We sell handling equipment from a catalogue to factories and warehouses. Customers who now move loaded racks by forklift want a low self-driving robot that goes under a rack, lifts it, carries it and sets it down.

1. We expect to sell 400 a year.
2. Payload is 1,000 kg, with its centre of gravity up to 800 mm above the floor and up to 100 mm ahead of or behind the middle.
3. Racks are 1,020 to 1,500 mm square, on four corner legs with at least 920 mm clear between them. The flat underside is 300 mm above the floor. Lifted feet must clear the floor by 25 mm.
4. The robot must turn on the spot under a rack, within a 1,200 mm circle, while the rack keeps its heading. It must also turn a full rack by 90 degrees in 4 s.
5. Loaded speed is 1.5 m/s. Ramps reach 4%. Floors are uneven by 10 mm over a metre.
6. From full speed and fully loaded, it stops within 1.5 m on the level. Without power it holds the load up and stays put on a ramp.
7. It lifts a full load in 4 s, 100 times a day, 250 days a year, for five years.
8. Printed codes lie on the floor and under the middle of each rack. It must read both when centred.
9. It works 8 hours on a charge and recharges itself at a dock in 2 hours.
10. People share the halls. It must detect them in every direction of travel, stop on contact, and have a stop button at each end, to ISO 3691-4.
11. Mass is at most 170 kg.
12. Halls are dry and dusty. A worn drive wheel is changed on site with hand tools, without unplugging cables.
13. We have machining, sheet metal, welding and assembly, and regular suppliers of castings, forgings, mouldings, extrusions, gears, springs, coatings and electronics.

---

The rack fixes the outside. Its legs leave 920 between them, so their inner corners stand 460 × √2 = 650 from the middle. A body that turns about that middle fits under the rack if it stays well inside this radius. I make both ends arcs about the centre, at R532, with contact edges at R545. That gives a 1,090 circle, 830 of width (850 over the contact edges on the sides), and a body longer than the smallest rack that still spins between its legs.

**Grip without springs**

Two driven wheels at mid-length, steered by their speed difference, turn the body exactly about the lift's axis. Steered drive units would also do it, but each needs a free circle larger than its 200 wheel and a second motor, in the space where lift, battery and drives must go.

With about 195 kg of robot the total is 1,195 kg, or 11.7 kN. Springs strong enough to press the driven wheels down with 4.7 kN would lift the empty robot, which weighs only 1.9 kN, off its casters. Instead, each driven wheel shares a rocker with a front caster. The rocker pivots stand 150 ahead of the centre and the rear casters 360 behind it, so the pivots take 360/510 of the weight, 8.3 kN. The wheels take 197/347 of that, 4.7 kN or 40%, and grip grows with load. The rockers swing 2.5 degrees to polyurethane buffers. That is at least 14 mm between wheel and caster, against 10 mm of floor error. The frame still stands on four points, so a twisted floor can unload one rear caster, but not a driven wheel.

A 4% ramp takes 469 N, and rolling at an assumed 1.5% takes 176 N. Over a 100 mm radius that is 32 Nm a wheel. A 750 W servo and a 20:1 planetary reducer give 45 Nm rated and 130 peak, and the wheel runs at 143 rpm for 1.5 m/s. The reducer's taper bearings sit inside the dished wheel, under the tread. The 4 Nm motor brakes become 2 × 4 × 20 / 0.1 = 1,600 N at the floor, which is 1.35 m/s² at full load and over three times the ramp's pull.

**Sixty millimetres of lift inside 275**

Four lifting screws would need a belt or chain round all four, across the bays for battery and drives. I take two scissor pairs and one horizontal ball screw. The lowered stack is 39 to the top of the bed, 48 to the lower pins, 103 of scissor height, 20 to the carrier, 20 of carrier, 26 of ring and step, 15 of table and 4 of rubber: 275. Raised, it is 335, which puts the rack's feet 35 off the floor.

The price of the low stack is thrust. The 250 links lie at 24.3 degrees when lowered. Payload and at most 80 kg of moving structure make 10.6 kN, so the screw pushes 10.6 × cot 24.3° = 23.4 kN. The third 750 W servo, through 10:1 and a 5 mm lead, holds 11.1 kN at the table there: 5% over the need before the bushes' friction, with twice that at peak for the 2 s of a lift. The crossbar travels 38 at 25 mm/s, so a lift takes about 2 s. The nut is rated 31 kN dynamic. Taking the worst thrust all the way, (31/23.4)³ million turns at 15.3 turns a cycle is 152,000 cycles, against 125,000 asked.

The inner links are welded to one 70 × 5 torque tube, so both sides rise alike under a load that stands to one side. Four 25 mm posts in ball bushes take side forces. The thrust closes through the bed plate, between the arm pedestals and the screw housing. I weld the bed in at 12 thick, stress-relieve the chassis, then mill all the lift's seats to 9 in one set-up.

**An open middle**

Both codes lie on the axis, so nothing may cross it. The screw ends behind the centre, and two cameras look down and up, through a 60 hole in the bed and a 110 eye in the carrier. That calls for a hollow turntable bearing. With the load 100 off centre and a 1.35 kN braking force 484 above the table's underside, the tilting moment is 1.6 kNm, like a load 167 off centre. On a 210 raceway radius one side then tends to lift, so a plain thrust ring loses to a four-point slewing ring. Its 160 outer teeth mesh with a 20-tooth pinion, driven by a 400 W servo through 40:1, for 340 Nm. A 1,500 mm square load of 1,000 kg has 375 kgm², which gives 0.9 rad/s² and a quarter turn in about 3 s.

**Making 400 a year**

The chassis is mostly laser-cut plate, welded together; a casting over a metre long would need a large pattern and the same milling. Crossbar, housing, clevises and pedestals are milled, and pins are turned and ground. Carrier and table are routed from flat aluminium plate. Panels and covers are vacuum formed in ABS, which suits large thin skins at this volume. Their seams are trimmed on a router, with bonded tabs behind the edges. Of the skin, only the light diffusers and stop-button cups are injection moulded: they are small and need bosses or a floor at a set depth. Servos, reducers, casters, rails, ball screw, slewing ring, scanners and electronics are bought.

Apart from the two camera leads, cables pass the lift outside the spine ribs, partly in two ducts. Loops serve the rockers, and three leads roll in one loop up to the carrier. No cable crosses the turntable.

Assembly runs upward: chassis, rear casters, rails and screw drive; scissors and rockers; electrics and battery; carrier; covers; skirt; table. The ball nut's screws are tightened only after the crossbar has run along its rails, so the nut centres on its screw. The lift's gearbox drops into a notch in the rear rib, which a bolted strap then closes. The robot must never be loaded without that strap. For a wheel change, the robot goes on stands, a side panel comes off with two screws and the wheel with eight bolts. The wheel slides 43 outward and drops through the floor plate.

**Against the brief**

- Payload: motors and screw meet 1,000 kg by calculation. Stress at the corners of the screw housing may reach about 290 MPa as an estimate, which is over the yield of aluminium 6061-T6. The housing is therefore of quenched and tempered 42CrMo4 (yield over 500), about 4 kg heavier, and the first chassis gets a full-load test.
- Load position: met to the rear on an even floor; missed to the front. With the load 50 forward, the payload alone lifts the rear casters at 9.81 × 100/690 = 1.4 m/s², just above the brakes' 1.35. Rolling adds 0.15 to the braking, so even 50 has to be confirmed with the robot's own weight and the brakes' highest torque. At 100 forward I estimate 1.1, so a brake stop pitches the chassis onto the rockers' stops. Weaker wheel brakes and pivots further forward must let 100 hold, also for lighter racks, which brake harder; both have to be worked out against stopping distance and grip. Until then a full load must stay within 50 toward the front, and lighter racks as tall must not be carried. If the robot turns under an off-centre rack, an offset to the rear can come round to the front, so such racks must stay within 50 all round. A load that comes to stand to one side can rest wholly on one scissor; to be tested.
- Rack fit: met on the level, 275 under 300, 850 over the side edges between legs 920 apart, feet 35 up. Missed at the foot of a 4% ramp: the front feet of a 1,500 rack, 423 ahead of where the front casters touch the floor, lose 17 there and clear by 18. The lift needs at least 7 more of stroke.
- Turning: met, 1,090 circle; quarter turn about 3 s.
- Speed and ramp: met by calculation. Floor: missed with the load aft. The driven wheels stay down, but on a twisted floor with the load 100 aft, one rear caster may have to carry 11.7 × 234/510 = 5.4 kN, over its 400 kg rating. Climbing a 4% ramp adds 0.6 kN, and each 50 that the pivots move forward about 0.5. The rear casters must be rated for the sum, at least 700 kg, and then be tested; if they are taller, room has to be found above their bridges, where the rockers' tails swing.
- Stopping: 1.5²/2 = 1.13 m plus reaction, about 1.3 m; to be tested. It needs friction of about 0.24 centred and 0.31 with the load 100 aft, and more down a ramp. A slippery floor will not give it. There and down ramps its speed must be capped, from measured stops. If dust alone calls for a cap on the level, the 1.5 m/s is missed.
- Power loss: met. The lift's brake holds 4 Nm against under 2 Nm, and the wheel brakes 1,600 N against the ramp's 469, which weaker ones must still hold.
- Lift time: met, about 2 s. Life: met for the screw; the dry bushes are to be tested, and fatigue of the housing and of the welds in arms and chassis has to be worked out for 125,000 lifts.
- Codes: both views are clear; reading is to be tested.
- Eight hours: to be tested. 50.4 V × 39 Ah allows 246 W on average, and electronics take over half. A full load at 1.5 m/s takes 264 W at the wheels, so the buyer must say how much of a shift is driving. Recharge is 39/30 = 1.3 h plus the taper; to be tested.
- Safety: three scanners, four contact edges and two stop buttons are in place; conformity is to be tested. With scanners alone, the straight sides would miss the stop on contact, so they have edges like those at the ends, which leave 35 of the 45 free beside each leg. In turns the stop on contact is still missed: the turning speed that these edges allow has to be worked out, and so has what the 25 or so that stay bare at each corner can touch, or about 73 if the end caps beside them don't switch. Ahead it is missed too: from 1.5 m/s the robot runs on by 0.9 m after a touch, and a 1,500 rack reaches 205 past the edge. Close to people the speed must fall to what the edge can stop, wide racks need edges of their own, and what their legs hide from the scanners has to be worked out. The rear scanners look over a lying person, so it reverses only to dock, at 0.08 m/s.
- Mass: missed. My sum is 195 kg. Torque tube, long links and crossbars are much of the excess, and I keep them for stiffness under off-centre loads. The steel housing accounts for 4, and I allow 10 more for stronger casters and moved pivots. Question to the buyer: is 205 kg acceptable?
- Dust: slewing ring, thrust bearings and rail blocks are sealed; to be tested.
- Wheel change: met on the left. The right panel carries two push buttons, so their leads get 400 of slack, folded behind it. From stands 200 high the buttons come down by 235 to stand the panel on the floor, which leaves 320 to set it aside; to be tested.

**Not yet safe under a tall rack**

The model that follows doesn't have the weaker wheel brakes, the moved pivots or the stronger rear casters. All of them hold up its release, and so do the speed limits in turns, down ramps and on slippery floors, the bare corners, contact ahead, the lift's stroke, the fatigue sums, and the buyer's answers on mass and driving time.

design.py (build123d, millimetres) builds the pieces and their assembly, and ends with product, the parts list, where each made piece names the folder of its shop programs. Its other words: bodies: what moves as one, the first standing still; joins: how the copies of a body hold; joints: a tree, each at 0 in the pose drawn; stops: copies that meet at the end of a range; loops: pins that close a linkage; couples: gears, screws, belts and cables; rolls: how it runs on the floor; cables: drawn only; order: each copy with the way it comes from, and how far; show: about six seconds of the product at work; along: threaded on before the wire is fixed; carries: the load of its use; yearly: how many are made in a year; spec: the ratings, loads, sizes and flows of such a product; drives: what moves each axis; tools: tool points with their payload. Part 1 of 5:

FILE: design.py
"""Low lifting mobile robot for 1,000 kg: two driven wheels on rockers, a scissor lift and a turntable. The front is at -y; the lift is up."""

import math
from functools import cache

from build123d import *


# ---- Outer skin: straight sides, ends on an arc about the centre; above the crease the corners lean in
HALF_W, END_R, CORNER_R = 412, 532, 20
CREASE_Z, SIDE_LEAN, END_LEAN, END_SHIFT, TOP_CORNER_R = 150, 1.5, 3, 56, 90
PANEL_Z, END_COVER_Z, BELT_Z, LEDGE_Z, ROOF_Z, CAP_Z, TOP_Z = 65, 74, 200, 212, 238, 251, 270
WALL, THIN, DRAFT, SEAM = 3, 2, 3, 0.5
# Covers and panels meet in seams that are cut square to the skin, at this turn from the ends; sizes across them count from there toward the side
SEAM_TURN, SEAM_LOW, SEAM_HIGH, SEAM_LOW_R, SEAM_HIGH_R = 39.5, -52, 19, 40, 75
LAP, LAP_ZS, LAP_SAG = (30, 20), (112, 179), 0.25  # a flat tab touches the curved skin at its ends
SEAM_TAIL = -94  # the side panels end here, and a strip carries their sill on under the end cover
BELT_END_Y = -360  # the side groove ends square against the front cover
GROOVE_X, GROOVE_R, GROOVE_EDGE_R = 366, 436, 5.5
OPENING_R, CAP_EDGE_R = 397, 6.4
OPENING_EDGE_R = 4.6  # as tight as the hot sheet draws
ROOF_INNER_X, ROOF_FRONT_X, ROOF_HOLE_D = 360, 335, 11.5
STAY_X, STAY_Y, STAY, STIFFENER_Y, STIFFENER_INSET = 405, 150, (180, 20, 8), 255, 8
SLOT_W, SLOT_H, SLOT_Z, SLOT_R, SLOT_BACK_Y, SLOT_BEND_R = 590, 36, 150, 8, -415, 6
LIGHT_WINDOW = [(110, 216), (345, 216), (355, 241), (126, 241)]
LIGHT_RADII, LENS_RADII = [3.5, 15, 3.5, 10], [3.5, 21, 4, 11]
LIGHT_TURN, LIGHT_Z = 30, 228.5
LIGHT_MID, LIGHT_BOARD_OUT, LIGHT_BOARD, LIGHT_HOLES, LENS_WALL, LENS_FLANGE, LENS_DRAFT, LED_PITCH = -19, 494, (236, 18), 220, 2.5, 4, 0.7, 16.5
SIDE_SCREW_Y, SIDE_SCREW_Z, END_SCREW_TURN, END_SCREW_Z, SCREW_SLOT = 180, 72, 16.6, 82, (16, 6.5)
CORNER_TURN, BUTTON_Z, BUTTON_APART = 43.7, 122, 4.2
BUTTON_WINDOW, BUTTON_RADII = [(-406, 103), (-359, 103), (-359, 143), (-406, 143)], [6, 10, 3.5, 6]
BUTTON_PLATE_ARC, BUTTON_PLATE_H, BUTTON_PLATE_T = 9.6, 52, 1.5
PANEL_HOLE, BUTTON_D = 22.3, 19  # IEC 60947-5-1 panel hole; M19 buttons
STOP_Z, STOP_HOLE_D, STOP_BLOCK_L = 131, 64, 20  # the seam runs through the hole
CUP_BORE, CUP_DEPTH = 61, 17
CUP_FLANGE_D, CUP_GAP, CUP_PIN = 74, 0.3, (4, 21)
STOP_BRACKET_T, STOP_BRACKET_W, STOP_BRACKET_ZS = 4, 40, (40, 64, 93, 156)  # its foot, its two bends and its head
VENT_Y, VENT_Z, VENT_PITCH, VENT_COUNT, VENT = 275, 152, 14, 6, (50, 7)
SCREEN_Z, SCREEN_WINDOW, CHARGE_Z, CHARGE_WINDOW = 156, (112, 68), 104, (134, 20)
SONAR_TURN, SONAR_Z, SONAR_D = 24, 128, 18
INLET_TURN, INLET_Z, INLET_D = 166, 116, 24  # the socket for the portable charger
BUMPER_R, BUMPER_Z, BUMPER_H, BUMPER_RAIL_W, BUMPER_ARC, BUMPER_CAP_ARC = 545, 50.5, 16, 8, 46.5, 2.6
BUMPER_SCREW_TURNS, BUMPER_LEAD_TURN, BUMPER_BACK = (8, 25, 42), 45, 3
SIDE_BUMPER_L, SIDE_BUMPER_CAP_L, SIDE_BUMPER_SCREW_YS, SIDE_BUMPER_LEAD_Y = 600, 24, (-258, -88, 88, 258), 286  # the screws stay clear of the front rib

# ---- Chassis
CLEARANCE, LIP_W, LIP_H, LIP_EDGE_R = 30, 6, 12, 1.5
BASE_T, RIM_T, RIM_H, RIM_IN, WELD_GAP = 5, 5, 55, 3.1, 1
DECK = CLEARANCE + BASE_T
RIM_R = END_R - RIM_IN
BED_HALF, BED_REAR, BED_T, CAMERA_HOLE = 118, 272, 9, 60
BED_EAR_R, BED_NECK, BED_FRONT_NECK = 33, 44, (-204, -164)
BED_Z = CLEARANCE + BED_T
BED_STOCK, BED_LANDS, BED_LAND_W, BED_TOOLING = 12, [(-68, 0), (63, 140)], 30, [(0, -50), (0, 100)]  # the lands stay unmilled
BED_MILLED_HALF, BED_MILLED_YS, BED_SPOT_D, BED_CUTTER = 110.5, (-139, 263), 70, 32  # the cutter stays clear of the ribs and their welds
RIB_T, SPINE_T, SPINE_H, FRONT_RIB_H, TIE_H, REAR_RIB_H = 8, 6, 85, 100, 36, 125
RIB_WINDOW, RIB_WINDOW_XS = (86, 54), (58, 185)
SPINE_WINDOWS = [(-72, 72), (30, 80), (208, 60), (274, 44)]  # middle and length
REAR_RIB_Y, REAR_RIB_FOOT, REAR_WINDOW, REAR_WINDOW_X, RIB_NOTCH_W = 310, 168, (58, 44), 82, 84
STRAP, STRAP_HOLE_XS = (216, 32), (56, 76, 96)  # it closes the notch over the lift's gearbox
HORN_T, HORN_PLAY = 16, 3
COVER_POST_X, COVER_POST_YS, COVER_POST_D, POST_BORE, POST_BORE_L = 348, (228, -240), 16, 8, 24
LOCK_Z, LOCK_HOLE_D, BOSS_D, BOSS_PIN_L, BOSS_NECK = 229, 6, 24, 20, (6, 5)  # set screws in the shade of the side groove lock the top cover

# ---- Running gear: each rocker carries a driven wheel and a front caster
WHEEL_D, WHEEL_W, WHEEL_X, HUB_D, HUB_BORE, HUB_DISC, TREAD_CROWN = 200, 50, 330, 185, 167, 12, 0.4
AXLE_Z = WHEEL_D / 2
WHEEL_PCD, WHEEL_PILOT, WHEEL_PILOT_L = 63, 40, 4  # bolt circle and pilot of ISO 9409-1-63, with eight M6
WEB_X, WEB_T, WEB_BOSS_R, WEB_TOOLING, REDUCER_D, REDUCER_PCD, REDUCER_FLANGE_T = 270, 12, 64, [(-265, 15), (-85, 5), (100, 8)], 90, 108, 10
WHEEL_SLOT, REDUCER_SLOT = (298, 402, 206), (250, 100)  # a wheel slides off its reducer and drops out through the base plate
PIVOT_Y, PIVOT_Z, PIVOT_D = -150, 110, 25
ROCK, ROCK_HARD, ROCKER_TAIL_H = 2.5, 3, 20  # the swing to the buffers, and on to where the rocker's tail meets steel
TUBE_X, TUBE_L, TUBE_D, PIVOT_BUSH_D, LUG_T, LUG_W, LUG_PLAY = 264, 60, 45, 28, 10, 56, 2
LUG_XS = (TUBE_X - LUG_PLAY - LUG_T, TUBE_X + TUBE_L + LUG_PLAY)
PIVOT_GRIP = TUBE_L + 2 * (LUG_PLAY + LUG_T)
KEEPER_T, KEEPER_GROOVE_D, KEEPER_HOLES = 4, 19, [(-15, 20), (15, 20)]
BUFFER_YS, BUFFER_D, BUFFER_H = (-258, 100), 30, 25  # 1 kN a mm
FRONT_CASTER, REAR_CASTER, CASTER_H, CASTER_D, CASTER_TRAIL, CASTER_HOLES = (263, -347), (233, 360), 100, 75, 20, (80, 60)
PAD_T, PAD_SIZE, BRIDGE_W, BRIDGE_SPAN, BRIDGE_BEND_R = 8, (100, 80), 102, 142, 10
PAD_BEVEL = 5
WHEEL_RATIO, LIFT_RATIO, TURN_RATIO = 20, 10, 40
# flange, pilot, bolt circle, screw, shaft, shaft length, length of stator, brake and encoder, and how far back the motor's socket lies
SERVO_750 = dict(flange=80, pilot=70, pcd=90, screw=5, shaft=19, reach=35, stator=76, brake=32, encoder=22, socket=60)
SERVO_400 = dict(flange=60, pilot=50, pcd=70, screw=4, shaft=14, reach=30, stator=78, brake=35, encoder=22, socket=97)
SERVO_FLANGE_T, SOCKET_H = 8, 12

# ---- Turntable
STROKE, LOAD_Z, TABLE_TURN = 60, 335, 3
TABLE_D, TABLE_T, TABLE_EDGE, TABLE_BOLT_R = 789, 15, 1, 226
RUBBER_T, RUBBER_IN_R, RUBBER_OUT_R, RUBBER_GAP, RUBBER_COUNT = 4, 277, 388, 24, 12
TABLE_Z = LOAD_Z - RUBBER_T - TABLE_T
INNER_R, EYE_R, COLLAR_T, COLLAR_H, CHANNEL_W, CHANNEL_DEPTH, INNER_SCREW_R, SINK_D = 217, 99, 1.5, 32, 15, 2.5, 204, 9
INNER_T, TABLE_BORE_R, POCKET_R, POCKET_RIB, POCKET_DEPTH = 6, 196, (322, 385), 20, 10  # the pockets lie outside the pinion's guard
TABLE_SPOT, TABLE_TAP, TABLE_DOWEL, TABLE_DOWEL_DEPTH, TABLE_DOWEL_TURN = (11, 7), 14, (6, 16), 9, 37.5
TABLE_CLEAR = 7  # ISO 273 coarse for M6, in table and gear ring: the far bolts stand a whole bolt circle from the locating dowel
GEAR_BOLTS_BETWEEN, GEAR_SPOT, GEAR_BOLT_TAP, GEAR_BOLT_SPARE = 3, (11, 6), 10.5, 2  # between each two bolts from above, three more come up through the gear ring
MODULE, RING_TEETH, PINION_TEETH, BACKLASH = 3, 160, 20, 0.15
RACE_R, RING_BORE_R, RING_BOLT_R, RING_H, RING_STEP = 210, 179, 188, 22, 4
# Of the two dowels of each slewing ring, the first locates it in a reamed hole and the second only clocks it, in a radial slot
DOWEL_SLOT, CARRIER_SLOT_DEPTH = (2, 0.05), 10  # the slot's play along and across
PINION_Y = MODULE * (RING_TEETH + PINION_TEETH) / 2
PINION_TURN = (270 - RING_TEETH / PINION_TEETH * (TABLE_TURN + 180 / RING_TEETH - 90)) % (360 / PINION_TEETH)
PINION_HUB_D, PINION_HUB_H, PINION_W, PINION_RECESS, PINION_SEAT = 42, 18, 21, (32, 9), 5
PINION_BEARING = (35, 62, 14)  # 6007, in the carrier right under the teeth; it takes their side force off the gearbox
SHAFT_D, KEYS, KEY_ROOM = 20, {14: (5, 2.3), 19: (6, 2.8), 20: (6, 2.8)}, 0.7  # DIN 6885: a key's width, and its way's depth in the hub
CARRIER_T, CARRIER_R, CARRIER_EYE, EYE_WINDOW = 20, 212, 110, (140, 3)
CARRIER_TOP = TABLE_Z - RING_H - RING_STEP
CARRIER_Z = CARRIER_TOP - CARRIER_T
TURN_PILOT, TURN_HOLES, TURN_FLANGE_W, TURN_BOX, TURN_MOTOR_X = PINION_BEARING[1], (56, 92), 108, 76, 120
TURN_AXIS_Z = -TURN_BOX / 2
GUARD_RS, GUARD_T, GUARD_GAP = (36, 52), 10, 3
HOME_R, HOME_TURN, HOME_TAP = 312, 105, 9.5
SKIRT_R, SKIRT_T, SKIRT_Z, SKIRT_H = 392.5, 2, 255, 56
# middle and width in degrees, foot and head over the skirt's lower edge
SKIRT_OPENINGS = [(turn + at, arc, low, high) for turn in (0, 180) for at, arc, low, high in ((0, 52, 0, 48), (57.7, 4.2, 7, 20), (90, 18.4, 10, 52), (122.3, 4.2, 7, 20))]
SKIRT_LUG_RS, SKIRT_LUG_W, SKIRT_LUG_T, SKIRT_RIB_W, SKIRT_RIB_T, SKIRT_RIB_Z = (316, 334), 30, 4, 12, 3, 53

# ---- Scissor lift
LINK_L, LINK_T, LINK_END_R, LINK_BELLY_R, PIN_D, BUSH_D = 250, 15, 18, 33, 20, 23
# The two inner links are arms, welded to one torque tube: both scissors rise alike, wherever the load stands
ARM_R, ARM_HUB_R, TORQUE_TUBE, ARM_SHAFT_D, ARM_BUSH_D = 30, 42, (70, 5), 22, 25
CENTRE_D, CENTRE_BUSH_D, CENTRE_SEAT_D, CENTRE_HEAD, ARM_BOSS, THRUST_WASHER = 30, 34, 25, (38, 3), (45, 40), (32, 54, 1.5)
INNER_X, OUTER_X, UPPER_RAIL_X, FIXED_Y, RAIL_Y = 72, 89, 115, -88, 42
RAIL_W, RAIL_H, RAIL_L, RAIL_YS, BLOCK_L, BLOCK_H, BLOCK_HOLES, BLOCK_TAP = 20, 15.5, 140, (10, 70, 130), 69, 28, (32, 32), 7  # size 20 low profile rail (EGH20CA)
CLEVIS_W, CLEVIS_SLOT, CLEVIS_PIN_H, CLEVIS_H, CLEVIS_FRONT, CLEVIS_BACK, CLEVIS_DOWEL_Y = 42, 16, 20, 39, 22, 44, 34
SLOT_BACK, SLOT_CORNER_R = LINK_END_R + 6, 6.5
PEDESTAL_W, FOOT_YS, FOOT_T, FOOT_HOLE_YS, TOWER_R = 28, (-40, 56), 12, (-32, 32, 48), 19  # the foot is longer where the thrust lifts it
PEDESTAL_X = INNER_X + (CLEVIS_SLOT + PEDESTAL_W) / 2
DOWEL_D, DOWEL_DEPTH, FORK_LEAD_IN = 10, 12, 1
PIN_H = BLOCK_H + CLEVIS_PIN_H
PIN_LOCK_X, PIN_SCREW = 14.5, (5, 8)  # a set screw in one cheek keeps each pin from turning
LOCK_GROOVE, PULLER = (6, 1.5), (6, 12)  # where a pin has no head, that screw stands in a groove, and a thread serves to draw it
PIN_HEAD, CLIP_GROOVE, CLIP_T, PIN_PLAY, PIN_TIGHT = (28, 3), 15, 1.5, 0.2, 0.04  # DIN 6799 size 15
LOW_Z, HIGH_Z = BED_Z + PIN_H, CARRIER_Z - CLEVIS_PIN_H
LINK_TURN = math.degrees(math.asin((HIGH_Z - LOW_Z) / LINK_L))
SLIDE_Y = FIXED_Y + LINK_L * math.cos(math.radians(LINK_TURN))
TRAVEL = FIXED_Y + math.sqrt(LINK_L**2 - (HIGH_Z - LOW_Z - STROKE) ** 2) - SLIDE_Y
OVERRUN_UP, OVERRUN_DOWN = 1.5, 1  # of the nut to its hard stops, which is about 2 at the table
CROSSBAR_T, CROSSBAR_FRONT, CROSSBAR_H, CROSSBAR_CROWN, CROSSBAR_CORNER, NUT_SEAT_W, NUT_TAP = 48, 30, 84, 32, (14, 24), 92, 20
UPPER_BAR_H, UPPER_BAR_GAP = 57, 1  # both from the carrier
BALL_D, LEAD, NUT_D, NUT_L, NUT_FLANGE_D, NUT_FLANGE_T, NUT_PCD = 32, 5, 50, 62, 80, 12, 65  # DIN 69051 form B, six turns of balls
NUT_HOLE_D = NUT_D + 1  # the nut centres on its screw, and only its flange holds it
NUT_Y = SLIDE_Y - CROSSBAR_FRONT + CROSSBAR_T
STOP_Y, STOP_NUT, LOCKNUT = round(NUT_Y + NUT_FLANGE_T - NUT_L - OVERRUN_UP, 1), (20, 38, 16), (25, 38, 9)
TAIL_Y, TAIL_T, TAIL_FOOT_T, TAIL_HOLES, TAIL_BEARING = round(STOP_Y) - STOP_NUT[2] - 1, 12, 11, 64, (15, 32, 9)
# The housing spans the bed, so that the screw's thrust reaches the spine ribs
HOUSING_Y, HOUSING_L, HOUSING_W, HOUSING_H, HOUSING_GRIP, HOUSING_CROWN = 186, 60, 220, 88, 61, (54, 42)
HOUSING_BOLT_XS, HOUSING_BOLT_YS, HOUSING_TAP, REDUCER_SPOT = (72, 98), (9, 50), 14, (11, 30)
THRUST_BEARING, THRUST_ROWS, SHOULDER_D = (25, 62, 15), 3, 50  # two rows in tandem lift, one holds back
LIFT_PILOT, LIFT_PILOT_L, LIFT_REDUCER_L, LIFT_JOURNAL = 70, 3, 100, 30
CAP_D, CAP_T, CAP_HOLES = 90, 6, (72, 30)
CAP_NOSE = round(HOUSING_Y - CAP_T - (NUT_Y + NUT_FLANGE_T + TRAVEL + OVERRUN_DOWN), 1)
FRONT_GUIDE, REAR_GUIDE, GUIDE_D, GUIDE_L, GUIDE_PILOT, GUIDE_PCD = (206, -196), (172, 175), 25, 190, 4, 51
# The sleeves carry the bushes so low that these stay on their posts, with 3 to spare at the upper hard stop
GUIDE_BUSH, SLEEVE_D, SLEEVE_L, SLEEVE_SHOULDER, SLEEVE_FLANGE, SLEEVE_PCD, SLEEVE_SPOT = (40, 58), 48, 112, 50, (68, 10), 58, (6, 11, 8)
CIRCLIP_Z, CIRCLIP_GROOVE, CIRCLIP_T = SLEEVE_SHOULDER + GUIDE_BUSH[1], (42.5, 1.85), 1.75  # DIN 472 size 40
GUIDE_FOOT_D, GUIDE_BOSS_D, GUIDE_FOOT_H, GUIDE_FOOT_T = 64, 38, 42, 7
# the rear edge of the crossbar's side passes a switch 7 before each end; the encoder counts on from there
LIMIT_YS, LIMIT_GAP = [round(SLIDE_Y + CLEVIS_BACK - CROSSBAR_CORNER[1] + y) for y in (7, TRAVEL - 7)], 2.8

# ---- Sensors and electrics
FRONT_SCANNER_Y, FRONT_SCANNER_Z, FRONT_SCANNER_HOLE_D = -478, 78, 88
CORNER_SCANNER, CORNER_SCANNER_Z, CORNER_SCANNER_HOLE_D = (362, 310), 160, 64
SCANNER_HOLES, BRACKET_T, BRACKET_R, EAR_T = 36, 3, 4, 3
SEAT_SPAN, SEAT_W, SEAT_FEET = 90, 60, (130, 40)
STAND_W, STAND_BACK, STAND_FOOT, STAND_HOLES = 54, 40, 60, 32
CAMERA_Z, CAMERA_SPAN, CAMERA_W, CAMERA_FEET, CAMERA_HOLES = 98, 84, 46, (116, 28), (47, 28)
PANEL_Y, PANEL_W, PANEL_TOP, PANEL_FEET, SCREEN_HOLES = 505, 150, 196, (136, 488), (104, 56)
CHARGE_BLOCK, CHARGE_HOLES, CONTACT_STUDS, STUD_SLEEVE, STUD_FREE = (140, 15), 60, 116, (14, 7), 12
TRAY_Y, TRAY_Z, TRAY_SIZE, TRAY_T, TRAY_LIP, TRAY_HOLES = 415, 140, (330, 150), 2, 14, (306, 116)
BOARD_AT, BOARD_SIZE, BOARD_HOLES, BOARD_T, STANDOFF_L = (78, 0), (130, 100), (120, 90), 1.6, 10
LID_SIZE, LID_T, LID_SPACER_L = (142, 118), 1.5, 35
DUCT_X, DUCT_SIZE, DUCT_LIP, DUCT_SPACER_X, DUCT_SPACER_L, DUCT_HOLES, TIE_PITCH = 270, (430, 36), 18, 261, 145, 380, 80
CLAMP_AT, CLAMP_SIZE, CLAMP_HOLES, CLAMP_BORES, CLAMP_SPACER_L = (228, 188), (42, 16, 16), 33, ((-8, 7), (0.5, 4), (8, 5.5)), 30
COMPUTER_AT, COMPUTER_SIZE = (-80, 0), (110, 116, 38)
# bought units on the chassis: case (length, width, height), and where each copy stands (x, y, z, turn)
BATTERY_SIZE, BATTERY_Y, BATTERY_EAR, BATTERY_TONGUE = (350, 190, 95), -302, (280, 14), (30, 10, 6)  # 14 x 8 cells of size 21700
BATTERY_HOOK_Z, BATTERY_HOOK_H = 50, (12, 36)
DRIVE = (94, 72, 33), [(189, -84, DECK, 0), (-189, -84, DECK, 0), (-189, 94, DECK, 180)]
SMALL_DRIVE = (66, 58, 33), [(164, 93, DECK, 270)]
CONTACTOR = (40, 40, 48), [(122, 357, DECK, 270), (122, 423, DECK, 270), (112, 477, DECK, 0)]
FUSE = (44, 32, 26), [(214, -252, DECK, 0)]
BRANCH_FUSE = (70, 32, 26), [(177, 236, DECK, 0)]
CHOPPER = (80, 64, 40), [(360, 162, DECK, 90)]
CONVERTER = (56, 60, 26), [(-112, 365, DECK, 90), (-112, 447, DECK, 90)]
BUSBAR = (94, 44, 32), [(70, 385, DECK, 90)]
SAFETY = (112, 44, 58), [(-199, 232, DECK, 0)]
UNITS = (DRIVE, SMALL_DRIVE, CONTACTOR, FUSE, BRANCH_FUSE, CHOPPER, CONVERTER, BUSBAR, SAFETY)

PITCH = {3: 0.5, 4: 0.7, 5: 0.8, 6: 1, 8: 1.25, 10: 1.5}
CLEAR = {3: 3.4, 4: 4.5, 5: 5.5, 6: 6.6, 8: 9, 10: 11}
LEAD_IN = 0.5
SIDES = (1, -1)
BOTTOM = (Align.CENTER, Align.CENTER, Align.MIN)
TOP = (Align.CENTER, Align.CENTER, Align.MAX)
CUT, KEEP = Mode.SUBTRACT, Mode.INTERSECT
UP, DOWN, AFT, FORE = (0, 0, 1), (0, 0, -1), (0, 1, 0), (0, -1, 0)


# ---------------------------------------------------------------- patterns and places


def polar(radius, turn):
    return radius * math.cos(math.radians(turn)), radius * math.sin(math.radians(turn))


def ring_of(radius, count, start=0, at=(0, 0)):
    return [(at[0] + x, at[1] + y) for x, y in (polar(radius, start + k * 360 / count) for k in range(count))]


def four(size, at=(0, 0)):
    return [(at[0] + sx * size[0] / 2, at[1] + sy * size[1] / 2) for sx in SIDES for sy in SIDES]


def two(apart, at=(0, 0)):
    return [(at[0] + s * apart / 2, at[1]) for s in SIDES]


def facing(origin, z_dir, x_dir=(1, 0, 0)):
    return Plane(origin, x_dir, z_dir).location


def outward(side, x, y, z):
    """z points out of that side of the robot, y up."""
    return facing((side * x, y, z), (side, 0, 0), (0, side, 0))


def radial(turn, radius, z):
    """z points out of the curved end, y up; turn counts from the front toward +x."""
    along, out = polar(1, turn), polar(1, turn - 90)
    return facing((radius * out[0], radius * out[1], z), (*out, 0), (*along, 0))


def spots(place, points, z=0, flip=False):
    """Places for screws at points of a piece that stands at place."""
    return [place * Location((x, y, z), (180 * flip, 0, 0)) for x, y in points]


def ears(size):
    """The fixing holes of a bought unit, in the ears at its two ends."""
    length, width, _ = size
    return four((length + 12, width - 14)) if width > 65 else two(length + 12)


def stands(unit):
    return [Location((x, y, z), (0, 0, turn)) for x, y, z, turn in unit[1]]


def ear_places(*units):
    return [spot for unit in units for place in stands(unit) for spot in spots(place, ears(unit[0]), EAR_T)]


def in_plan(places):
    return [(place.position.X, place.position.Y) for place in places]


def servo_holes(servo):
    return ring_of(servo["pcd"] / 2, 4, 45)


HERE, HANGING = Location(), Rot(0, 180, 0)
GUIDES = [(s * x, y) for x, y in (REAR_GUIDE, FRONT_GUIDE) for s in SIDES]
GUIDE_HOLES = ring_of(GUIDE_PCD / 2, 4)
GUIDE_SCREWS = [(x + dx, y + dy) for x, y in GUIDES for dx, dy in GUIDE_HOLES]
SLEEVE_HOLES = ring_of(SLEEVE_PCD / 2, 4)
SLEEVE_SCREWS = [(x + dx, y + dy) for x, y in GUIDES for dx, dy in SLEEVE_HOLES]
SKIRT_SCREWS = [spot for radius in SKIRT_LUG_RS for spot in ring_of(radius, 4, 45)]
RING_BOLTS = ring_of(RING_BOLT_R, 12, 15)
RING_DOWELS = ring_of(RING_BOLT_R, 2)
CARRIER_SLOT = Pos(*RING_DOWELS[1], CARRIER_T)
HOME_AT = polar(HOME_R, HOME_TURN)
TABLE_BOLTS = ring_of(TABLE_BOLT_R, 6)
GEAR_BOLTS = [spot for k in range(1, GEAR_BOLTS_BETWEEN + 1) for spot in ring_of(TABLE_BOLT_R, 6, k * 60 / (GEAR_BOLTS_BETWEEN + 1))]
TABLE_DOWELS = ring_of(TABLE_BOLT_R, 2, TABLE_DOWEL_TURN)
TABLE_SLOT = Pos(TABLE_DOWELS[1]) * Rot(0, 0, TABLE_DOWEL_TURN) * HANGING
INNER_SCREWS = ring_of(INNER_SCREW_R, 6)
WHEEL_BOLTS = ring_of(WHEEL_PCD / 2, 8)
REDUCER_HOLES = ring_of(REDUCER_PCD / 2, 4, 15) + ring_of(REDUCER_PCD / 2, 4, -15)
NUT_HOLES = [polar(NUT_PCD / 2, turn + side) for side in (0, 180) for turn in (-45, 0, 45)]
FOOT_HOLES = [(0, y) for y in FOOT_HOLE_YS]
STRAP_HOLES = [(s * x, 0) for x in STRAP_HOLE_XS for s in SIDES]
FRONT_CASTERS, REAR_CASTERS = (two(2 * x, (0, y)) for x, y in (FRONT_CASTER, REAR_CASTER))
HOUSING_BOLTS = [(s * x, y) for s in SIDES for x, y in ((HOUSING_BOLT_XS[0], HOUSING_BOLT_YS[0]), *((HOUSING_BOLT_XS[1], y) for y in HOUSING_BOLT_YS))]
HOUSING_DOWELS = two(2 * HOUSING_BOLT_XS[0], (0, HOUSING_BOLT_YS[1]))
LIFT_HOLES = servo_holes(SERVO_750)
GUARD_SCREWS = [polar(sum(GUARD_RS) / 2, turn) for turn in (-10, 30, 150, 190)]  # clear of the home target's track
TAIL_SCREWS = two(TAIL_HOLES, (0, TAIL_Y - TAIL_T / 2))
COVER_POSTS = [(s * COVER_POST_X, y) for s in SIDES for y in COVER_POST_YS]
LOCKS = [outward(s, COVER_POST_X + COVER_POST_D / 2, y, LOCK_Z) for s in SIDES for y in COVER_POST_YS]
BATTERY_SCREWS = two(BATTERY_EAR[0], (0, BATTERY_Y - BATTERY_SIZE[1] / 2 - BATTERY_EAR[1] / 2 - 1))
DUCT_SCREWS = four((2 * DUCT_SPACER_X, DUCT_HOLES))
CLAMP_SCREWS = two(CLAMP_HOLES, CLAMP_AT)
CORNER_SCANNERS = two(2 * CORNER_SCANNER[0], (0, CORNER_SCANNER[1]))
STAND_SCREWS = [spot for x, y in CORNER_SCANNERS for spot in two(STAND_HOLES, (x, y - STAND_FOOT))]
BUFFERS = [(s * (WEB_X + WEB_T / 2), y) for s in SIDES for y in BUFFER_YS]
CAMERA_SCREWS, CAMERA_TAPS = [four(CAMERA_HOLES)[k] for k in (0, 3)], [four(CAMERA_HOLES)[k] for k in (1, 2)]
COMPUTER = Pos(COMPUTER_AT) * Rot(0, 0, 90)
COMPUTER_SCREWS = in_plan(spots(COMPUTER, ears(COMPUTER_SIZE)))
END_SCREWS = [radial(end + s * END_SCREW_TURN, END_R, END_SCREW_Z) for end in (0, 180) for s in SIDES]
END_SCREWS_APART = 2 * polar(END_R, END_SCREW_TURN)[1]
SIDE_SCREWS = [outward(s, HALF_W, y, SIDE_SCREW_Z) for s in SIDES for y in (-SIDE_SCREW_Y, SIDE_SCREW_Y)]
BUMPER_TURNS = [s * turn for s in SIDES for turn in BUMPER_SCREW_TURNS]
BUMPER_LEADS = [s * BUMPER_LEAD_TURN for s in SIDES]
STOPS = [radial(end + SEAM_TURN, END_R, STOP_Z) for end in (0, 180)]
SONARS = [radial(180 + s * SONAR_TURN, END_R, SONAR_Z) for s in SIDES]
INLET = radial(INLET_TURN, END_R, INLET_Z)
BUTTON_PLATE_R = END_R - WALL - 0.1
SILL_ARC = 2 * (SEAM_TURN + math.degrees(math.asin((SEAM_TAIL - SEAM) / (END_R - WALL))))
BOSS_Z = ROOF_Z + THIN


# ---------------------------------------------------------------- features


def holes(d, points):
    """Round holes in the sketch at hand."""
    with Locations(*points):
        Circle(d / 2, mode=CUT)


def bore(d, depth, places, lead_in=0):
    """Holes that run down the z of each place, in the part at hand."""
    with Locations(*places):
        Cylinder(d / 2, depth, align=TOP, mode=CUT)
        if lead_in:
            Cone(d / 2, d / 2 + lead_in, lead_in, align=TOP, mode=CUT)


def blind_thread(d, depth, places, pitches=3):
    """The tap drill goes so many pitches deeper."""
    bore(d, depth, places)
    bore(round(d - PITCH[d], 1), depth + pitches * PITCH[d], places)


def slot_outline(d):
    """The slot for a dowel, along x."""
    with BuildSketch() as outline:
        SlotOverall(d + DOWEL_SLOT[0], d + DOWEL_SLOT[1])
    return outline.sketch.face()


def dowel_slot(d, depth, place):
    """A blind slot with its lead-in, down the z of a place, in the part at hand."""
    extrude(place * slot_outline(d), -depth, mode=CUT)
    extrude(place * slot_outline(d + 2 * LEAD_IN), -LEAD_IN, taper=45, mode=CUT)


def turned(*profile):
    """A revolve of (radius, z) corners about z, in the part at hand."""
    revolve(Plane.XZ * Face(Wire.make_polygon(profile)), Axis.Z)


def rounded(corners, radii):
    with BuildSketch() as outline:
        Polygon(*corners, align=None)
        for corner, radius in zip(corners, radii):
            if radius:
                fillet(outline.vertices().sort_by_distance(corner)[0], radius)
    return outline.sketch.face()


def folded(line, thickness, radius, width):
    """A strip, width wide along y, bent along its middle line of (x, z) corners; radius is the inside one."""
    with BuildPart() as strip:
        with BuildSketch(Plane.XZ):
            with BuildLine():
                FilletPolyline(*line, radius=radius + thickness / 2)
            trace(line_width=thickness)
        extrude(amount=width / 2, both=True)
    return strip.part


def hat(span, height, overall, width):
    """A bracket with two feet, open underneath; height is that of its upper face."""
    x, foot, top = span / 2 + BRACKET_T / 2, BRACKET_T / 2, height - BRACKET_T / 2
    return folded([(-overall / 2, foot), (-x, foot), (-x, top), (x, top), (x, foot), (overall / 2, foot)], BRACKET_T, BRACKET_R, width)


def sector(inner, outer, arc, gap=0):
    """A sector of a ring, about +x, less half of a parallel gap on each side."""
    apex = gap / 2 / math.sin(math.radians(arc / 2))
    x, y = polar(2 * outer, arc / 2)
    with BuildSketch() as outline:
        Circle(outer)
        Circle(inner, mode=CUT)
        Polygon((apex, 0), (apex + x, -y), (apex + x, y), align=None, mode=KEEP)
    return outline.sketch.face()


def tapered(first, last):
    """Two circles (x, r) on the x axis and their common tangents, in the sketch at hand."""
    (a, ra), (b, rb) = first, last
    x, y = polar(1, math.degrees(math.acos((ra - rb) / (b - a))))
    Polygon((a + ra * x, -ra * y), (b + rb * x, -rb * y), (b + rb * x, rb * y), (a + ra * x, ra * y), align=None)
    for at, r in (first, last):
        with Locations((at, 0)):
            Circle(r)


def gear(teeth):
    """Involute teeth of 20 degrees; the first points along +x."""
    pitch = MODULE * teeth / 2
    base, root, tip = pitch * math.cos(math.radians(20)), pitch - 1.25 * MODULE, pitch + MODULE
    involute = lambda r: math.degrees(math.sqrt((r / base) ** 2 - 1) - math.acos(base / r)) if r > base else 0
    half = lambda r: 90 / teeth - math.degrees(BACKLASH / 2 / pitch) + involute(pitch) - involute(r)
    flank, edges = (max(base, root), pitch, tip), []
    for k in range(teeth):
        turn, step = k * 360 / teeth, 360 / teeth
        for s in SIDES:
            edges.append(Edge.make_three_point_arc(*(polar(r, turn + s * half(r)) for r in flank)))
            if base > root:
                edges.append(Edge.make_line(polar(root, turn + s * half(root)), polar(base, turn + s * half(base))))
        edges.append(Edge.make_line(polar(tip, turn - half(tip)), polar(tip, turn + half(tip))))
        edges.append(Edge.make_line(polar(root, turn + half(root)), polar(root, turn + step - half(root))))
    return Face(Wire(edges))


def keyed(play=0, d=SHAFT_D):
    """The section of a shaft with its key toward +x or, without play, of the bore for it."""
    width, depth = KEYS[d]
    with BuildSketch() as outline:
        Circle(d / 2 - play / 2)
        Rectangle(d / 2 + depth - KEY_ROOM * bool(play), width - play, align=(Align.MIN, Align.CENTER))
    return outline.sketch.face()


# ---------------------------------------------------------------- skin


def plan_sizes(z, inset=0):
    """Half width, centre and radius of the ends, and corner radius of the skin at a height."""
    rise = max(z - CREASE_Z, 0) / (CAP_Z - CREASE_Z)
    centre = END_SHIFT * rise
    return HALF_W - SIDE_LEAN * rise - inset, centre, END_R - END_LEAN * rise - centre - inset, CORNER_R + (TOP_CORNER_R - CORNER_R) * rise - inset


def plan(z, inset=0):
    half, centre, radius, corner = plan_sizes(z, inset)
    angle = math.asin((half - corner) / (radius - corner))
    side = centre + (radius - corner) * math.cos(angle)
    x, y = radius * math.sin(angle), centre + radius * math.cos(angle)
    with BuildSketch() as outline:
        with BuildLine():
            for s in SIDES:
                Line((s * half, -s * side), (s * half, s * side))
                RadiusArc((s * half, s * side), (s * x, s * y), -corner)
                RadiusArc((s * x, s * y), (-s * x, s * y), -radius)
                RadiusArc((-s * x, s * y), (-s * half, s * side), -corner)
        make_face()
    return outline.sketch.face()


def end_y(x, z, inset=0):
    _, centre, radius, _ = plan_sizes(z, inset)
    return centre + math.sqrt(radius**2 - x**2)


@cache
def hull(inset=0):
    with BuildPart() as solid:
        loft([Pos(0, 0, z) * plan(z, inset) for z in (CREASE_Z, CAP_Z, CAP_Z + 40)], ruled=True)
        extrude(Pos(0, 0, CREASE_Z) * plan(0, inset), CREASE_Z, dir=DOWN)
    return solid.part


def skin_within(outline, plane):
    """The wall of the skin that an outline on a plane covers."""
    with BuildPart() as wall:
        extrude(plane * outline, END_R, dir=plane.z_dir)
        add(hull(), mode=KEEP)
        add(hull(WALL), mode=CUT)
    return wall.part


def light_window(side):
    return rounded([(side * x, z) for x, z in LIGHT_WINDOW], LIGHT_RADII)


def screw_slots(apart, z):
    """The two slots by which a cover is lined up with its neighbours, in the sketch at hand."""
    with Locations(*two(apart, (0, z))):
        SlotOverall(*SCREW_SLOT, mode=CUT)


def front_outline():
    with BuildSketch() as outline:
        with Locations((0, END_COVER_Z)):
            Rectangle(2 * HALF_W, CAP_Z - SEAM - END_COVER_Z, align=(Align.CENTER, Align.MIN))
        with Locations((0, SLOT_Z)):
            RectangleRounded(SLOT_W, SLOT_H, SLOT_R, mode=CUT)
        add([light_window(s) for s in SIDES], mode=CUT)
        screw_slots(END_SCREWS_APART, END_SCREW_Z)
    return outline.sketch.face()


def rear_outline():
    with BuildSketch() as outline:
        with Locations((0, END_COVER_Z)):
            Rectangle(2 * HALF_W, BELT_Z - SEAM - END_COVER_Z, align=(Align.CENTER, Align.MIN))
        for z, size in ((SCREEN_Z, SCREEN_WINDOW), (CHARGE_Z, CHARGE_WINDOW)):
            with Locations((0, z)):
                RectangleRounded(*size, 4, mode=CUT)
        screw_slots(END_SCREWS_APART, END_SCREW_Z)
    return outline.sketch.face()


def seam_frame(end, side):
    """At a corner of the front (-1) or the rear (1): z points out through the seam, y up."""
    return radial(side * (90 + end * (90 - SEAM_TURN)), 0, 0)


def seam_cut(end, side, panel, stop=True):
    """What is trimmed off a side panel or an end cover at a corner, as a sketch for its seam_frame; at two corners, with the hole for a stop button."""
    hand, beyond, level = -end * side, HALF_W / 2, CAP_Z if panel else 0
    gap, rise = SEAM * panel, math.atan2(BELT_Z - END_COVER_Z, SEAM_HIGH - SEAM_LOW)
    shift = gap * math.tan(rise / 2)
    corners = [(-HALF_W, END_COVER_Z - gap), (SEAM_LOW + shift, END_COVER_Z - gap), (SEAM_HIGH + shift, BELT_Z - gap), (beyond, BELT_Z - gap), (beyond, level), (-HALF_W, level)]
    with BuildSketch() as outline:
        add(rounded([(hand * u, z) for u, z in corners], [0, SEAM_LOW_R + gap, (SEAM_HIGH_R - gap) * (end < 0)]))
        if panel:
            with Locations((hand * (SEAM_TAIL - HALF_W) / 2, END_COVER_Z / 2)):
                Rectangle(HALF_W + SEAM_TAIL, END_COVER_Z)
        if stop and hand > 0:
            with Locations((0, STOP_Z)):
                Circle(STOP_HOLE_D / 2)
    return outline.sketch


def trim_seam(end, side, panel):
    """In the part at hand."""
    frame = seam_frame(end, side)
    extrude(frame * seam_cut(end, side, panel), BUMPER_R, dir=Plane(frame).z_dir, mode=CUT)


def panel_outline(side):
    with BuildSketch() as outline:
        with Locations((0, PANEL_Z)):
            Rectangle(2 * BUMPER_R, BELT_Z - SEAM - PANEL_Z, align=(Align.CENTER, Align.MIN))
        screw_slots(2 * SIDE_SCREW_Y, SIDE_SCREW_Z)
        if side > 0:
            with Locations((VENT_Y, VENT_Z)), GridLocations(VENT_PITCH, 0, VENT_COUNT, 1):
                SlotOverall(*VENT, rotation=90, mode=CUT)
        else:
            add(rounded(BUTTON_WINDOW, BUTTON_RADII), mode=CUT)
    return outline.sketch.face()

def through_wall(d, places):
    bore(d, 4 * WALL, [place * Pos(0, 0, WALL) for place in places])


def make_front_cover():
    with BuildPart() as cover:
        add(skin_within(front_outline(), Plane.XZ.offset(SEAM - BELT_END_Y)))
        for side in SIDES:
            trim_seam(-1, side, False)
    return cover.part


def make_rear_cover():
    with BuildPart() as cover:
        add(skin_within(rear_outline(), Plane.XZ.offset(BELT_END_Y - END_R)))
        for side in SIDES:
            trim_seam(1, side, False)
        through_wall(SONAR_D + 0.5, SONARS)
        through_wall(INLET_D + 0.5, [INLET])
    return cover.part


def side_panel(side):
    with BuildPart() as panel:
        add(skin_within(panel_outline(side), Plane.YZ.offset(0 if side > 0 else -END_R)))
        for end in SIDES:
            trim_seam(end, side, True)
    return panel.part


def make_left_panel():
    return side_panel(1)


def make_right_panel():
    return side_panel(-1)


def make_lap_tab():
    """Half of it is bonded behind the edge of an end cover; the side panel's edge lies on the other half."""
    with BuildPart() as tab:
        Box(*LAP, WALL, align=BOTTOM)
    return tab.part


def drafted(height):
    return height * math.tan(math.radians(DRAFT))


def cap_body(inset, below=0):
    """The top cover as a solid ring, run on below its edge."""
    with BuildPart() as cap:
        extrude(Pos(0, 0, CAP_Z - below) * plan(CAP_Z, inset - drafted(below)), TOP_Z - inset - CAP_Z + below, taper=DRAFT)
        fillet(cap.faces().sort_by(Axis.Z)[-1].edges(), CAP_EDGE_R - inset)
        with Locations((0, 0, CAP_Z - below)):
            Cone(OPENING_R + inset - drafted(below), OPENING_R + inset + drafted(TOP_Z - CAP_Z), TOP_Z - CAP_Z + below, align=BOTTOM, mode=CUT)
        fillet(cap.faces().sort_by(Axis.Z)[-1].inner_wires()[0].edges(), OPENING_EDGE_R - inset)
    return cap.part


def make_top_cover():
    with BuildPart() as cover:
        add(cap_body(0))
        add(cap_body(THIN, 1), mode=CUT)
    return cover.part


def ledge_body(inset, beyond=0):
    """Floor and back wall of the groove that the corner scanners look through, as a solid."""
    with BuildPart() as ledge:
        extrude(Pos(0, 0, BELT_Z - beyond) * plan(BELT_Z, inset - drafted(beyond)), LEDGE_Z - inset - BELT_Z + beyond, taper=DRAFT)
        fillet(ledge.faces().sort_by(Axis.Z)[-1].edges(), GROOVE_EDGE_R - inset)
        with BuildSketch(Plane.XY.offset(BELT_Z)) as back:
            Circle(GROOVE_R - inset + drafted(LEDGE_Z - BELT_Z))
            Rectangle(2 * END_R, 15 - BELT_END_Y, align=(Align.CENTER, Align.MAX))
            with Locations((0, BELT_END_Y - 10)):
                Rectangle(2 * (GROOVE_X - inset + drafted(LEDGE_Z - BELT_Z)), 2 * END_R, align=(Align.CENTER, Align.MIN), mode=KEEP)
            fillet(back.vertices().group_by(Axis.Y)[-1], 40 - inset)
        extrude(amount=ROOF_Z - BELT_Z + beyond, taper=DRAFT)
    return ledge.part


def make_groove_ledge():
    with BuildPart() as ledge:
        add(ledge_body(0))
        add(ledge_body(THIN, 1), mode=CUT)
        split(bisect_by=Plane.XZ.offset(-BELT_END_Y), keep=Keep.BOTTOM)
        bore(CORNER_SCANNER_HOLE_D, 2 * THIN, spots(HERE, CORNER_SCANNERS, LEDGE_Z))
        bore(LOCK_HOLE_D, HALF_W - COVER_POST_X, [lock * HANGING for lock in LOCKS])
    return ledge.part


def roof_body(inset, above=0):
    with BuildPart() as roof:
        extrude(Pos(0, 0, CAP_Z + above) * -plan(CAP_Z, inset - drafted(above)), CAP_Z + above - ROOF_Z - inset, taper=DRAFT)
        fillet(roof.faces().sort_by(Axis.Z)[0].edges(), GROOVE_EDGE_R - inset)
    return roof.part


def roof_opening():
    with BuildSketch() as outline:
        Circle(OPENING_R + 1)
        Rectangle(2 * ROOF_INNER_X, 2 * END_R, mode=KEEP)
        Rectangle(2 * ROOF_FRONT_X, END_R, align=(Align.CENTER, Align.MAX))
        fillet([v for v in outline.vertices() if abs(v.X) > ROOF_INNER_X - 1], 20)
    return outline.sketch.face()


def make_groove_roof():
    with BuildPart() as roof:
        add(roof_body(0))
        add(roof_body(THIN, 1), mode=CUT)
        split(bisect_by=Plane.XZ.offset(-BELT_END_Y), keep=Keep.BOTTOM)
        split(bisect_by=Plane.XY.offset(CAP_Z - SEAM), keep=Keep.BOTTOM)
        extrude(roof_opening(), TOP_Z, dir=UP, mode=CUT)
        bore(ROOF_HOLE_D, THIN, spots(HERE, COVER_POSTS, ROOF_Z + THIN))
    return roof.part


def make_cover_boss():
    """Its pin stands in a post, where a set screw enters its neck. The top cover is centred on the turntable with shims, and then bonded to the four heads."""
    height, pin, shank, neck = TOP_Z - THIN - BOSS_Z, POST_BORE / 2 - 0.1, COVER_POST_D / 2, BOSS_NECK[0] / 2
    low, high = (LOCK_Z - BOSS_Z - s * BOSS_NECK[1] / 2 for s in SIDES)
    with BuildPart() as boss:
        turned((0, -BOSS_PIN_L), (pin - 1, -BOSS_PIN_L), (pin, 1 - BOSS_PIN_L), (pin, low), (neck, low), (neck, high), (pin, high), (pin, 0), (shank, 0), (shank, height - 3),
               (BOSS_D / 2, height - 3), (BOSS_D / 2, height), (0, height))
    return boss.part


def make_cover_stiffener():
    """Bonded under the wide flat at each end of the top cover, where a hand leans."""
    with BuildPart() as stiffener:
        with BuildSketch():
            add(plan(CAP_Z, STIFFENER_INSET))
            Circle(OPENING_R + STIFFENER_INSET, mode=CUT)
            Rectangle(2 * HALF_W, 2 * STIFFENER_Y, mode=CUT)
            Rectangle(2 * HALF_W, END_R, align=(Align.CENTER, Align.MAX), mode=KEEP)
        extrude(amount=WALL)
    return stiffener.part


def make_panel_stay():
    """Bonded under the groove's ledge, before and behind a wheel; it backs the upper edge of a side panel against a push."""
    with BuildPart() as stay:
        Box(*STAY, align=BOTTOM)
    return stay.part


def slot_plate(z):
    with BuildSketch() as outline:
        add(plan(z, WALL + 0.2))
        with Locations((0, SLOT_BACK_Y + WALL)):
            Rectangle(SLOT_W + 2 * WALL, END_R, align=(Align.CENTER, Align.MAX), mode=KEEP)
    return outline.sketch.face()


def make_slot_floor():
    with BuildPart() as floor:
        with BuildSketch():
            add(slot_plate(SLOT_Z - SLOT_H / 2))
            holes(FRONT_SCANNER_HOLE_D, [(0, FRONT_SCANNER_Y)])
        extrude(amount=WALL)
    return floor.part


def make_slot_roof():
    with BuildPart() as roof:
        extrude(slot_plate(SLOT_Z + SLOT_H / 2 + WALL), WALL, dir=UP)
    return roof.part


def make_slot_wall():
    """Its two legs reach forward to the cover; y is up."""
    x, half = (SLOT_W + WALL) / 2, SLOT_H / 2
    low, high = (round(end_y(x + WALL / 2, SLOT_Z + z, WALL) + SLOT_BACK_Y - 0.3, 1) for z in (0, half))
    with BuildPart() as wall:
        add(folded([(-x, low), (-x, -WALL / 2), (x, -WALL / 2), (x, low)], WALL, SLOT_BEND_R, SLOT_H))
        with BuildSketch(Plane.YZ):
            Polygon((0, low), (half, high), (half, low), align=None)
        extrude(amount=SLOT_W, both=True, mode=CUT)
    return wall.part


def make_sill_strip():
    """Between the tails of the side panels, under an end cover."""
    with BuildPart() as strip:
        extrude(Rot(0, 0, -90) * sector(END_R - WALL, END_R, SILL_ARC), END_COVER_Z - SEAM - PANEL_Z, dir=UP)
    return strip.part


def light_frame(side):
    """z points out through the middle of a light strip, y up, with z = 0 on the top of its board."""
    return radial(side * LIGHT_TURN, LIGHT_BOARD_OUT, LIGHT_Z) * Pos(side * LIGHT_MID, 0, 0)


def lens_outline(grow=0):
    back = light_frame(1).inverse()
    corners = [(back * Pos(x, -end_y(x, z, WALL * (x < SLOT_W / 2)), z)).position for x, z in LIGHT_WINDOW]
    with BuildSketch() as outline:
        add(rounded([(c.X, c.Y) for c in corners], LENS_RADII))
        offset(amount=grow - SEAM)
    return outline.sketch.face()


@cache
def lens_layer(grow, outer, inner=None, taper=LENS_DRAFT):
    """What lies behind the lens' outline, between two depths under the skin."""
    back = light_frame(1).inverse()
    with BuildPart() as layer:
        extrude(lens_outline(grow), 40, taper=taper)
        add(back * hull(outer), mode=KEEP)
        if inner:
            add(back * hull(inner), mode=CUT)
    return layer.part


def lens_bosses():
    back = light_frame(1).inverse()
    with BuildPart() as bosses:
        with Locations(*two(LIGHT_HOLES)):
            Cone(2.8, 3.4, 30, align=BOTTOM)
            Cone(1.25, 0.85, 30, align=BOTTOM, mode=CUT)
        with Locations(*two(2 * LED_PITCH)):
            Cone(1.1, 1.55, 30, align=BOTTOM)  # props behind the board's plug
        add(back * hull(WALL / 2), mode=KEEP)
    return bosses.part


@cache
def make_left_diffuser():
    with BuildPart() as lens:
        add(lens_layer(0.15, 0, WALL + 1))
        add(lens_layer(LENS_FLANGE, WALL + 0.1, WALL + THIN, 0))
        add(lens_layer(-LENS_WALL, LENS_WALL), mode=CUT)
        add(lens_bosses())
    return lens.part


def make_right_diffuser():
    with BuildPart() as lens:
        add(make_left_diffuser())
        mirror(about=Plane.YZ, mode=Mode.REPLACE)
    return lens.part


def make_light_board():
    with BuildPart() as board:
        with BuildSketch():
            Rectangle(*LIGHT_BOARD)
            holes(3.2, two(LIGHT_HOLES))
        extrude(amount=BOARD_T)
    return board.part


def make_button_plate():
    """Rolled about z, with its middle toward -y."""
    with BuildPart() as plate:
        extrude(Rot(0, 0, -90) * sector(BUTTON_PLATE_R - BUTTON_PLATE_T, BUTTON_PLATE_R, BUTTON_PLATE_ARC), BUTTON_PLATE_H / 2, both=True)
        bore(BUTTON_D + 0.2, 3 * WALL, [radial(s * BUTTON_APART / 2, END_R, 0) for s in SIDES])
    return plate.part


def behind_skin(depth):
    """What lies deeper than this under the skin, about a stop button."""
    return STOPS[0].inverse() * hull(depth)


def cup_well(wall=0):
    """The hollow of a stop cup or, with its wall, its outside; run on through the skin."""
    r = CUP_BORE / 2 + wall
    with BuildPart() as well:
        with Locations((0, 0, -CUP_DEPTH - wall)):
            Cone(r - drafted(CUP_DEPTH - WALL + wall), r + drafted(WALL + 1), CUP_DEPTH + wall + 1, align=BOTTOM)
        fillet(well.faces().sort_by(Axis.Z)[0].edges(), 2 + wall)
    return well.part


@cache
def make_stop_cup():
    """The stop button clamps it to its bracket, and a pin keeps it upright. Its flange follows the skin, and backs the edges of panel and cover round the hole."""
    d, below = CUP_PIN
    with BuildPart() as cup:
        Cylinder(CUP_FLANGE_D / 2, CUP_DEPTH, align=TOP)
        add(behind_skin(WALL + CUP_GAP + THIN), mode=CUT)
        add(cup_well(THIN))
        add(behind_skin(WALL + CUP_GAP), mode=KEEP)
        add(cup_well(), mode=CUT)
        with Locations((0, -below, -CUP_DEPTH - THIN)):
            Cone(d / 2 - 0.15, d / 2, THIN + 0.5, align=TOP)
        bore(PANEL_HOLE, THIN, [Pos(0, 0, -CUP_DEPTH)])
    return cup.part


def bumper_section():
    """The rail's channel as (outward, up) corners."""
    back, lip, half = BUMPER_BACK, 1.5, BUMPER_H / 2
    return [(0, -half), (BUMPER_RAIL_W, -half), (BUMPER_RAIL_W, lip - half), (back, lip - half), (back, half - lip), (BUMPER_RAIL_W, half - lip), (BUMPER_RAIL_W, half), (0, half)]


def round_the_front(section, arc):
    """A section of (outward, up) corners, swept round the front of the rim, in the part at hand."""
    revolve(Rot(0, 0, -90 - arc) * (Plane.XZ * Pos(RIM_R, 0) * section), Axis.Z, 2 * arc)


def make_bumper_rail():
    with BuildPart() as rail:
        round_the_front(rounded(bumper_section(), []), BUMPER_ARC)
        bore(CLEAR[4], 2 * WALL, [radial(turn, RIM_R + BUMPER_BACK + 1, 0) for turn in BUMPER_TURNS])
        bore(CLEAR[5], 2 * WALL, [radial(turn, RIM_R + BUMPER_BACK + 1, 0) for turn in BUMPER_LEADS])
    return rail.part


def make_side_bumper_rail():
    """For a straight side; x points outward from the rim."""
    with BuildPart() as rail:
        extrude(Plane.XZ * rounded(bumper_section(), []), SIDE_BUMPER_L / 2, both=True)
        bore(CLEAR[4], 2 * WALL, [outward(1, BUMPER_BACK + 1, y, 0) for y in SIDE_BUMPER_SCREW_YS])
        bore(CLEAR[5], 2 * WALL, [outward(1, BUMPER_BACK + 1, SIDE_BUMPER_LEAD_Y, 0)])
    return rail.part


def strip_section():
    nose, half = BUMPER_R - RIM_R, BUMPER_H / 2
    lower = [(5.5, 4 - half), (BUMPER_BACK + 0.1, 4 - half), (BUMPER_BACK + 0.1, 1.5 - half), (nose, 1.5 - half)]
    return rounded(lower + [(x, -z) for x, z in lower[::-1]], [0, 0, 0, 6, 6])


def make_bumper_strip():
    with BuildPart() as strip:
        round_the_front(strip_section(), BUMPER_ARC)
    return strip.part


def make_side_bumper_strip():
    with BuildPart() as strip:
        extrude(Plane.XZ * strip_section(), SIDE_BUMPER_L / 2, both=True)
    return strip.part


def bumper_end(place):
    """A cap that flares, and falls back toward the rim; place tells where its sections stand, from the strip (0) to the tip (1)."""
    strip, widest = BUMPER_H / 2 - 1.5, BUMPER_Z - CLEARANCE - LIP_H - 0.1
    section = lambda nose, half, r: Plane.XZ * rounded([(0.2, -half), (nose, -half), (nose, half), (0.2, half)], [0, r, r])
    rows = ((0, BUMPER_R - RIM_R, strip, 6), (0.35, BUMPER_R - RIM_R, strip + 0.5, 6), (0.8, 14, widest, 4), (1, 9, widest, 3))
    with BuildPart() as cap:
        loft([place(k) * section(*sizes) for k, *sizes in rows], ruled=True)
    return cap.part


def make_bumper_cap():
    """For the end at +x."""
    return bumper_end(lambda k: Rot(0, 0, BUMPER_ARC + BUMPER_CAP_ARC * k - 90) * Pos(RIM_R, 0))


def make_side_bumper_cap():
    """For the end at +y."""
    return bumper_end(lambda k: Pos(0, SIDE_BUMPER_L / 2 + SIDE_BUMPER_CAP_L * k))


# ---------------------------------------------------------------- chassis, one weldment


def bed_outline(gap=0):
    """The plate between the spine ribs, with an ear for each guide post."""
    (first, last), (x, y) = BED_FRONT_NECK, REAR_GUIDE
    half = [(BED_HALF - 58, last), (BED_HALF - 18, first), (FRONT_GUIDE[0], first), (FRONT_GUIDE[0], last), (BED_HALF, last), (BED_HALF, y - BED_NECK / 2), (x, y - BED_NECK / 2),
            (x, y + BED_NECK / 2), (BED_HALF, y + BED_NECK / 2), (BED_HALF, BED_REAR)]
    radii = [10, 10, 0, 0, 6, 0, 0, 0, 0, 10]
    with BuildSketch() as outline:
        add(rounded(half + [(-x, y) for x, y in half[::-1]], radii + radii[::-1]))
        with Locations(*GUIDES):
            Circle(BED_EAR_R)
        if gap:
            offset(amount=-gap, kind=Kind.INTERSECTION)
    return outline.sketch.face()


def wheel_slot():
    """For the wheel at +x and its reducer."""
    (inner, outer, length), (motor, width) = WHEEL_SLOT, REDUCER_SLOT
    half = [(outer, length / 2), (inner, length / 2), (inner, width / 2), (motor, width / 2)]
    return rounded(half + [(x, -y) for x, y in half[::-1]], [10] * 8)


def make_base_plate():
    with BuildPart() as plate:
        with BuildSketch():
            add(plan(0, RIM_IN))
            add(bed_outline(), mode=CUT)
            with PolarLocations(0, 2):
                add(wheel_slot(), mode=CUT)
            holes(BRIDGE_SPAN, FRONT_CASTERS)
            holes(BRIDGE_SPAN - 4, REAR_CASTERS)
            holes(COVER_POST_D + 0.4, COVER_POSTS)
            holes(6, BUFFERS)
            holes(5, STAND_SCREWS + four(SEAT_FEET, (0, FRONT_SCANNER_Y)) + four(TRAY_HOLES, (0, TRAY_Y)) + two(PANEL_FEET[0], (0, PANEL_FEET[1])))
            holes(5, in_plan(ear_places(*UNITS)) + BATTERY_SCREWS + DUCT_SCREWS)
            holes(4, CLAMP_SCREWS)
        extrude(amount=BASE_T)
    return plate.part


def rail_screws(x):
    return [(s * x, RAIL_Y + y) for s in SIDES for y in RAIL_YS]
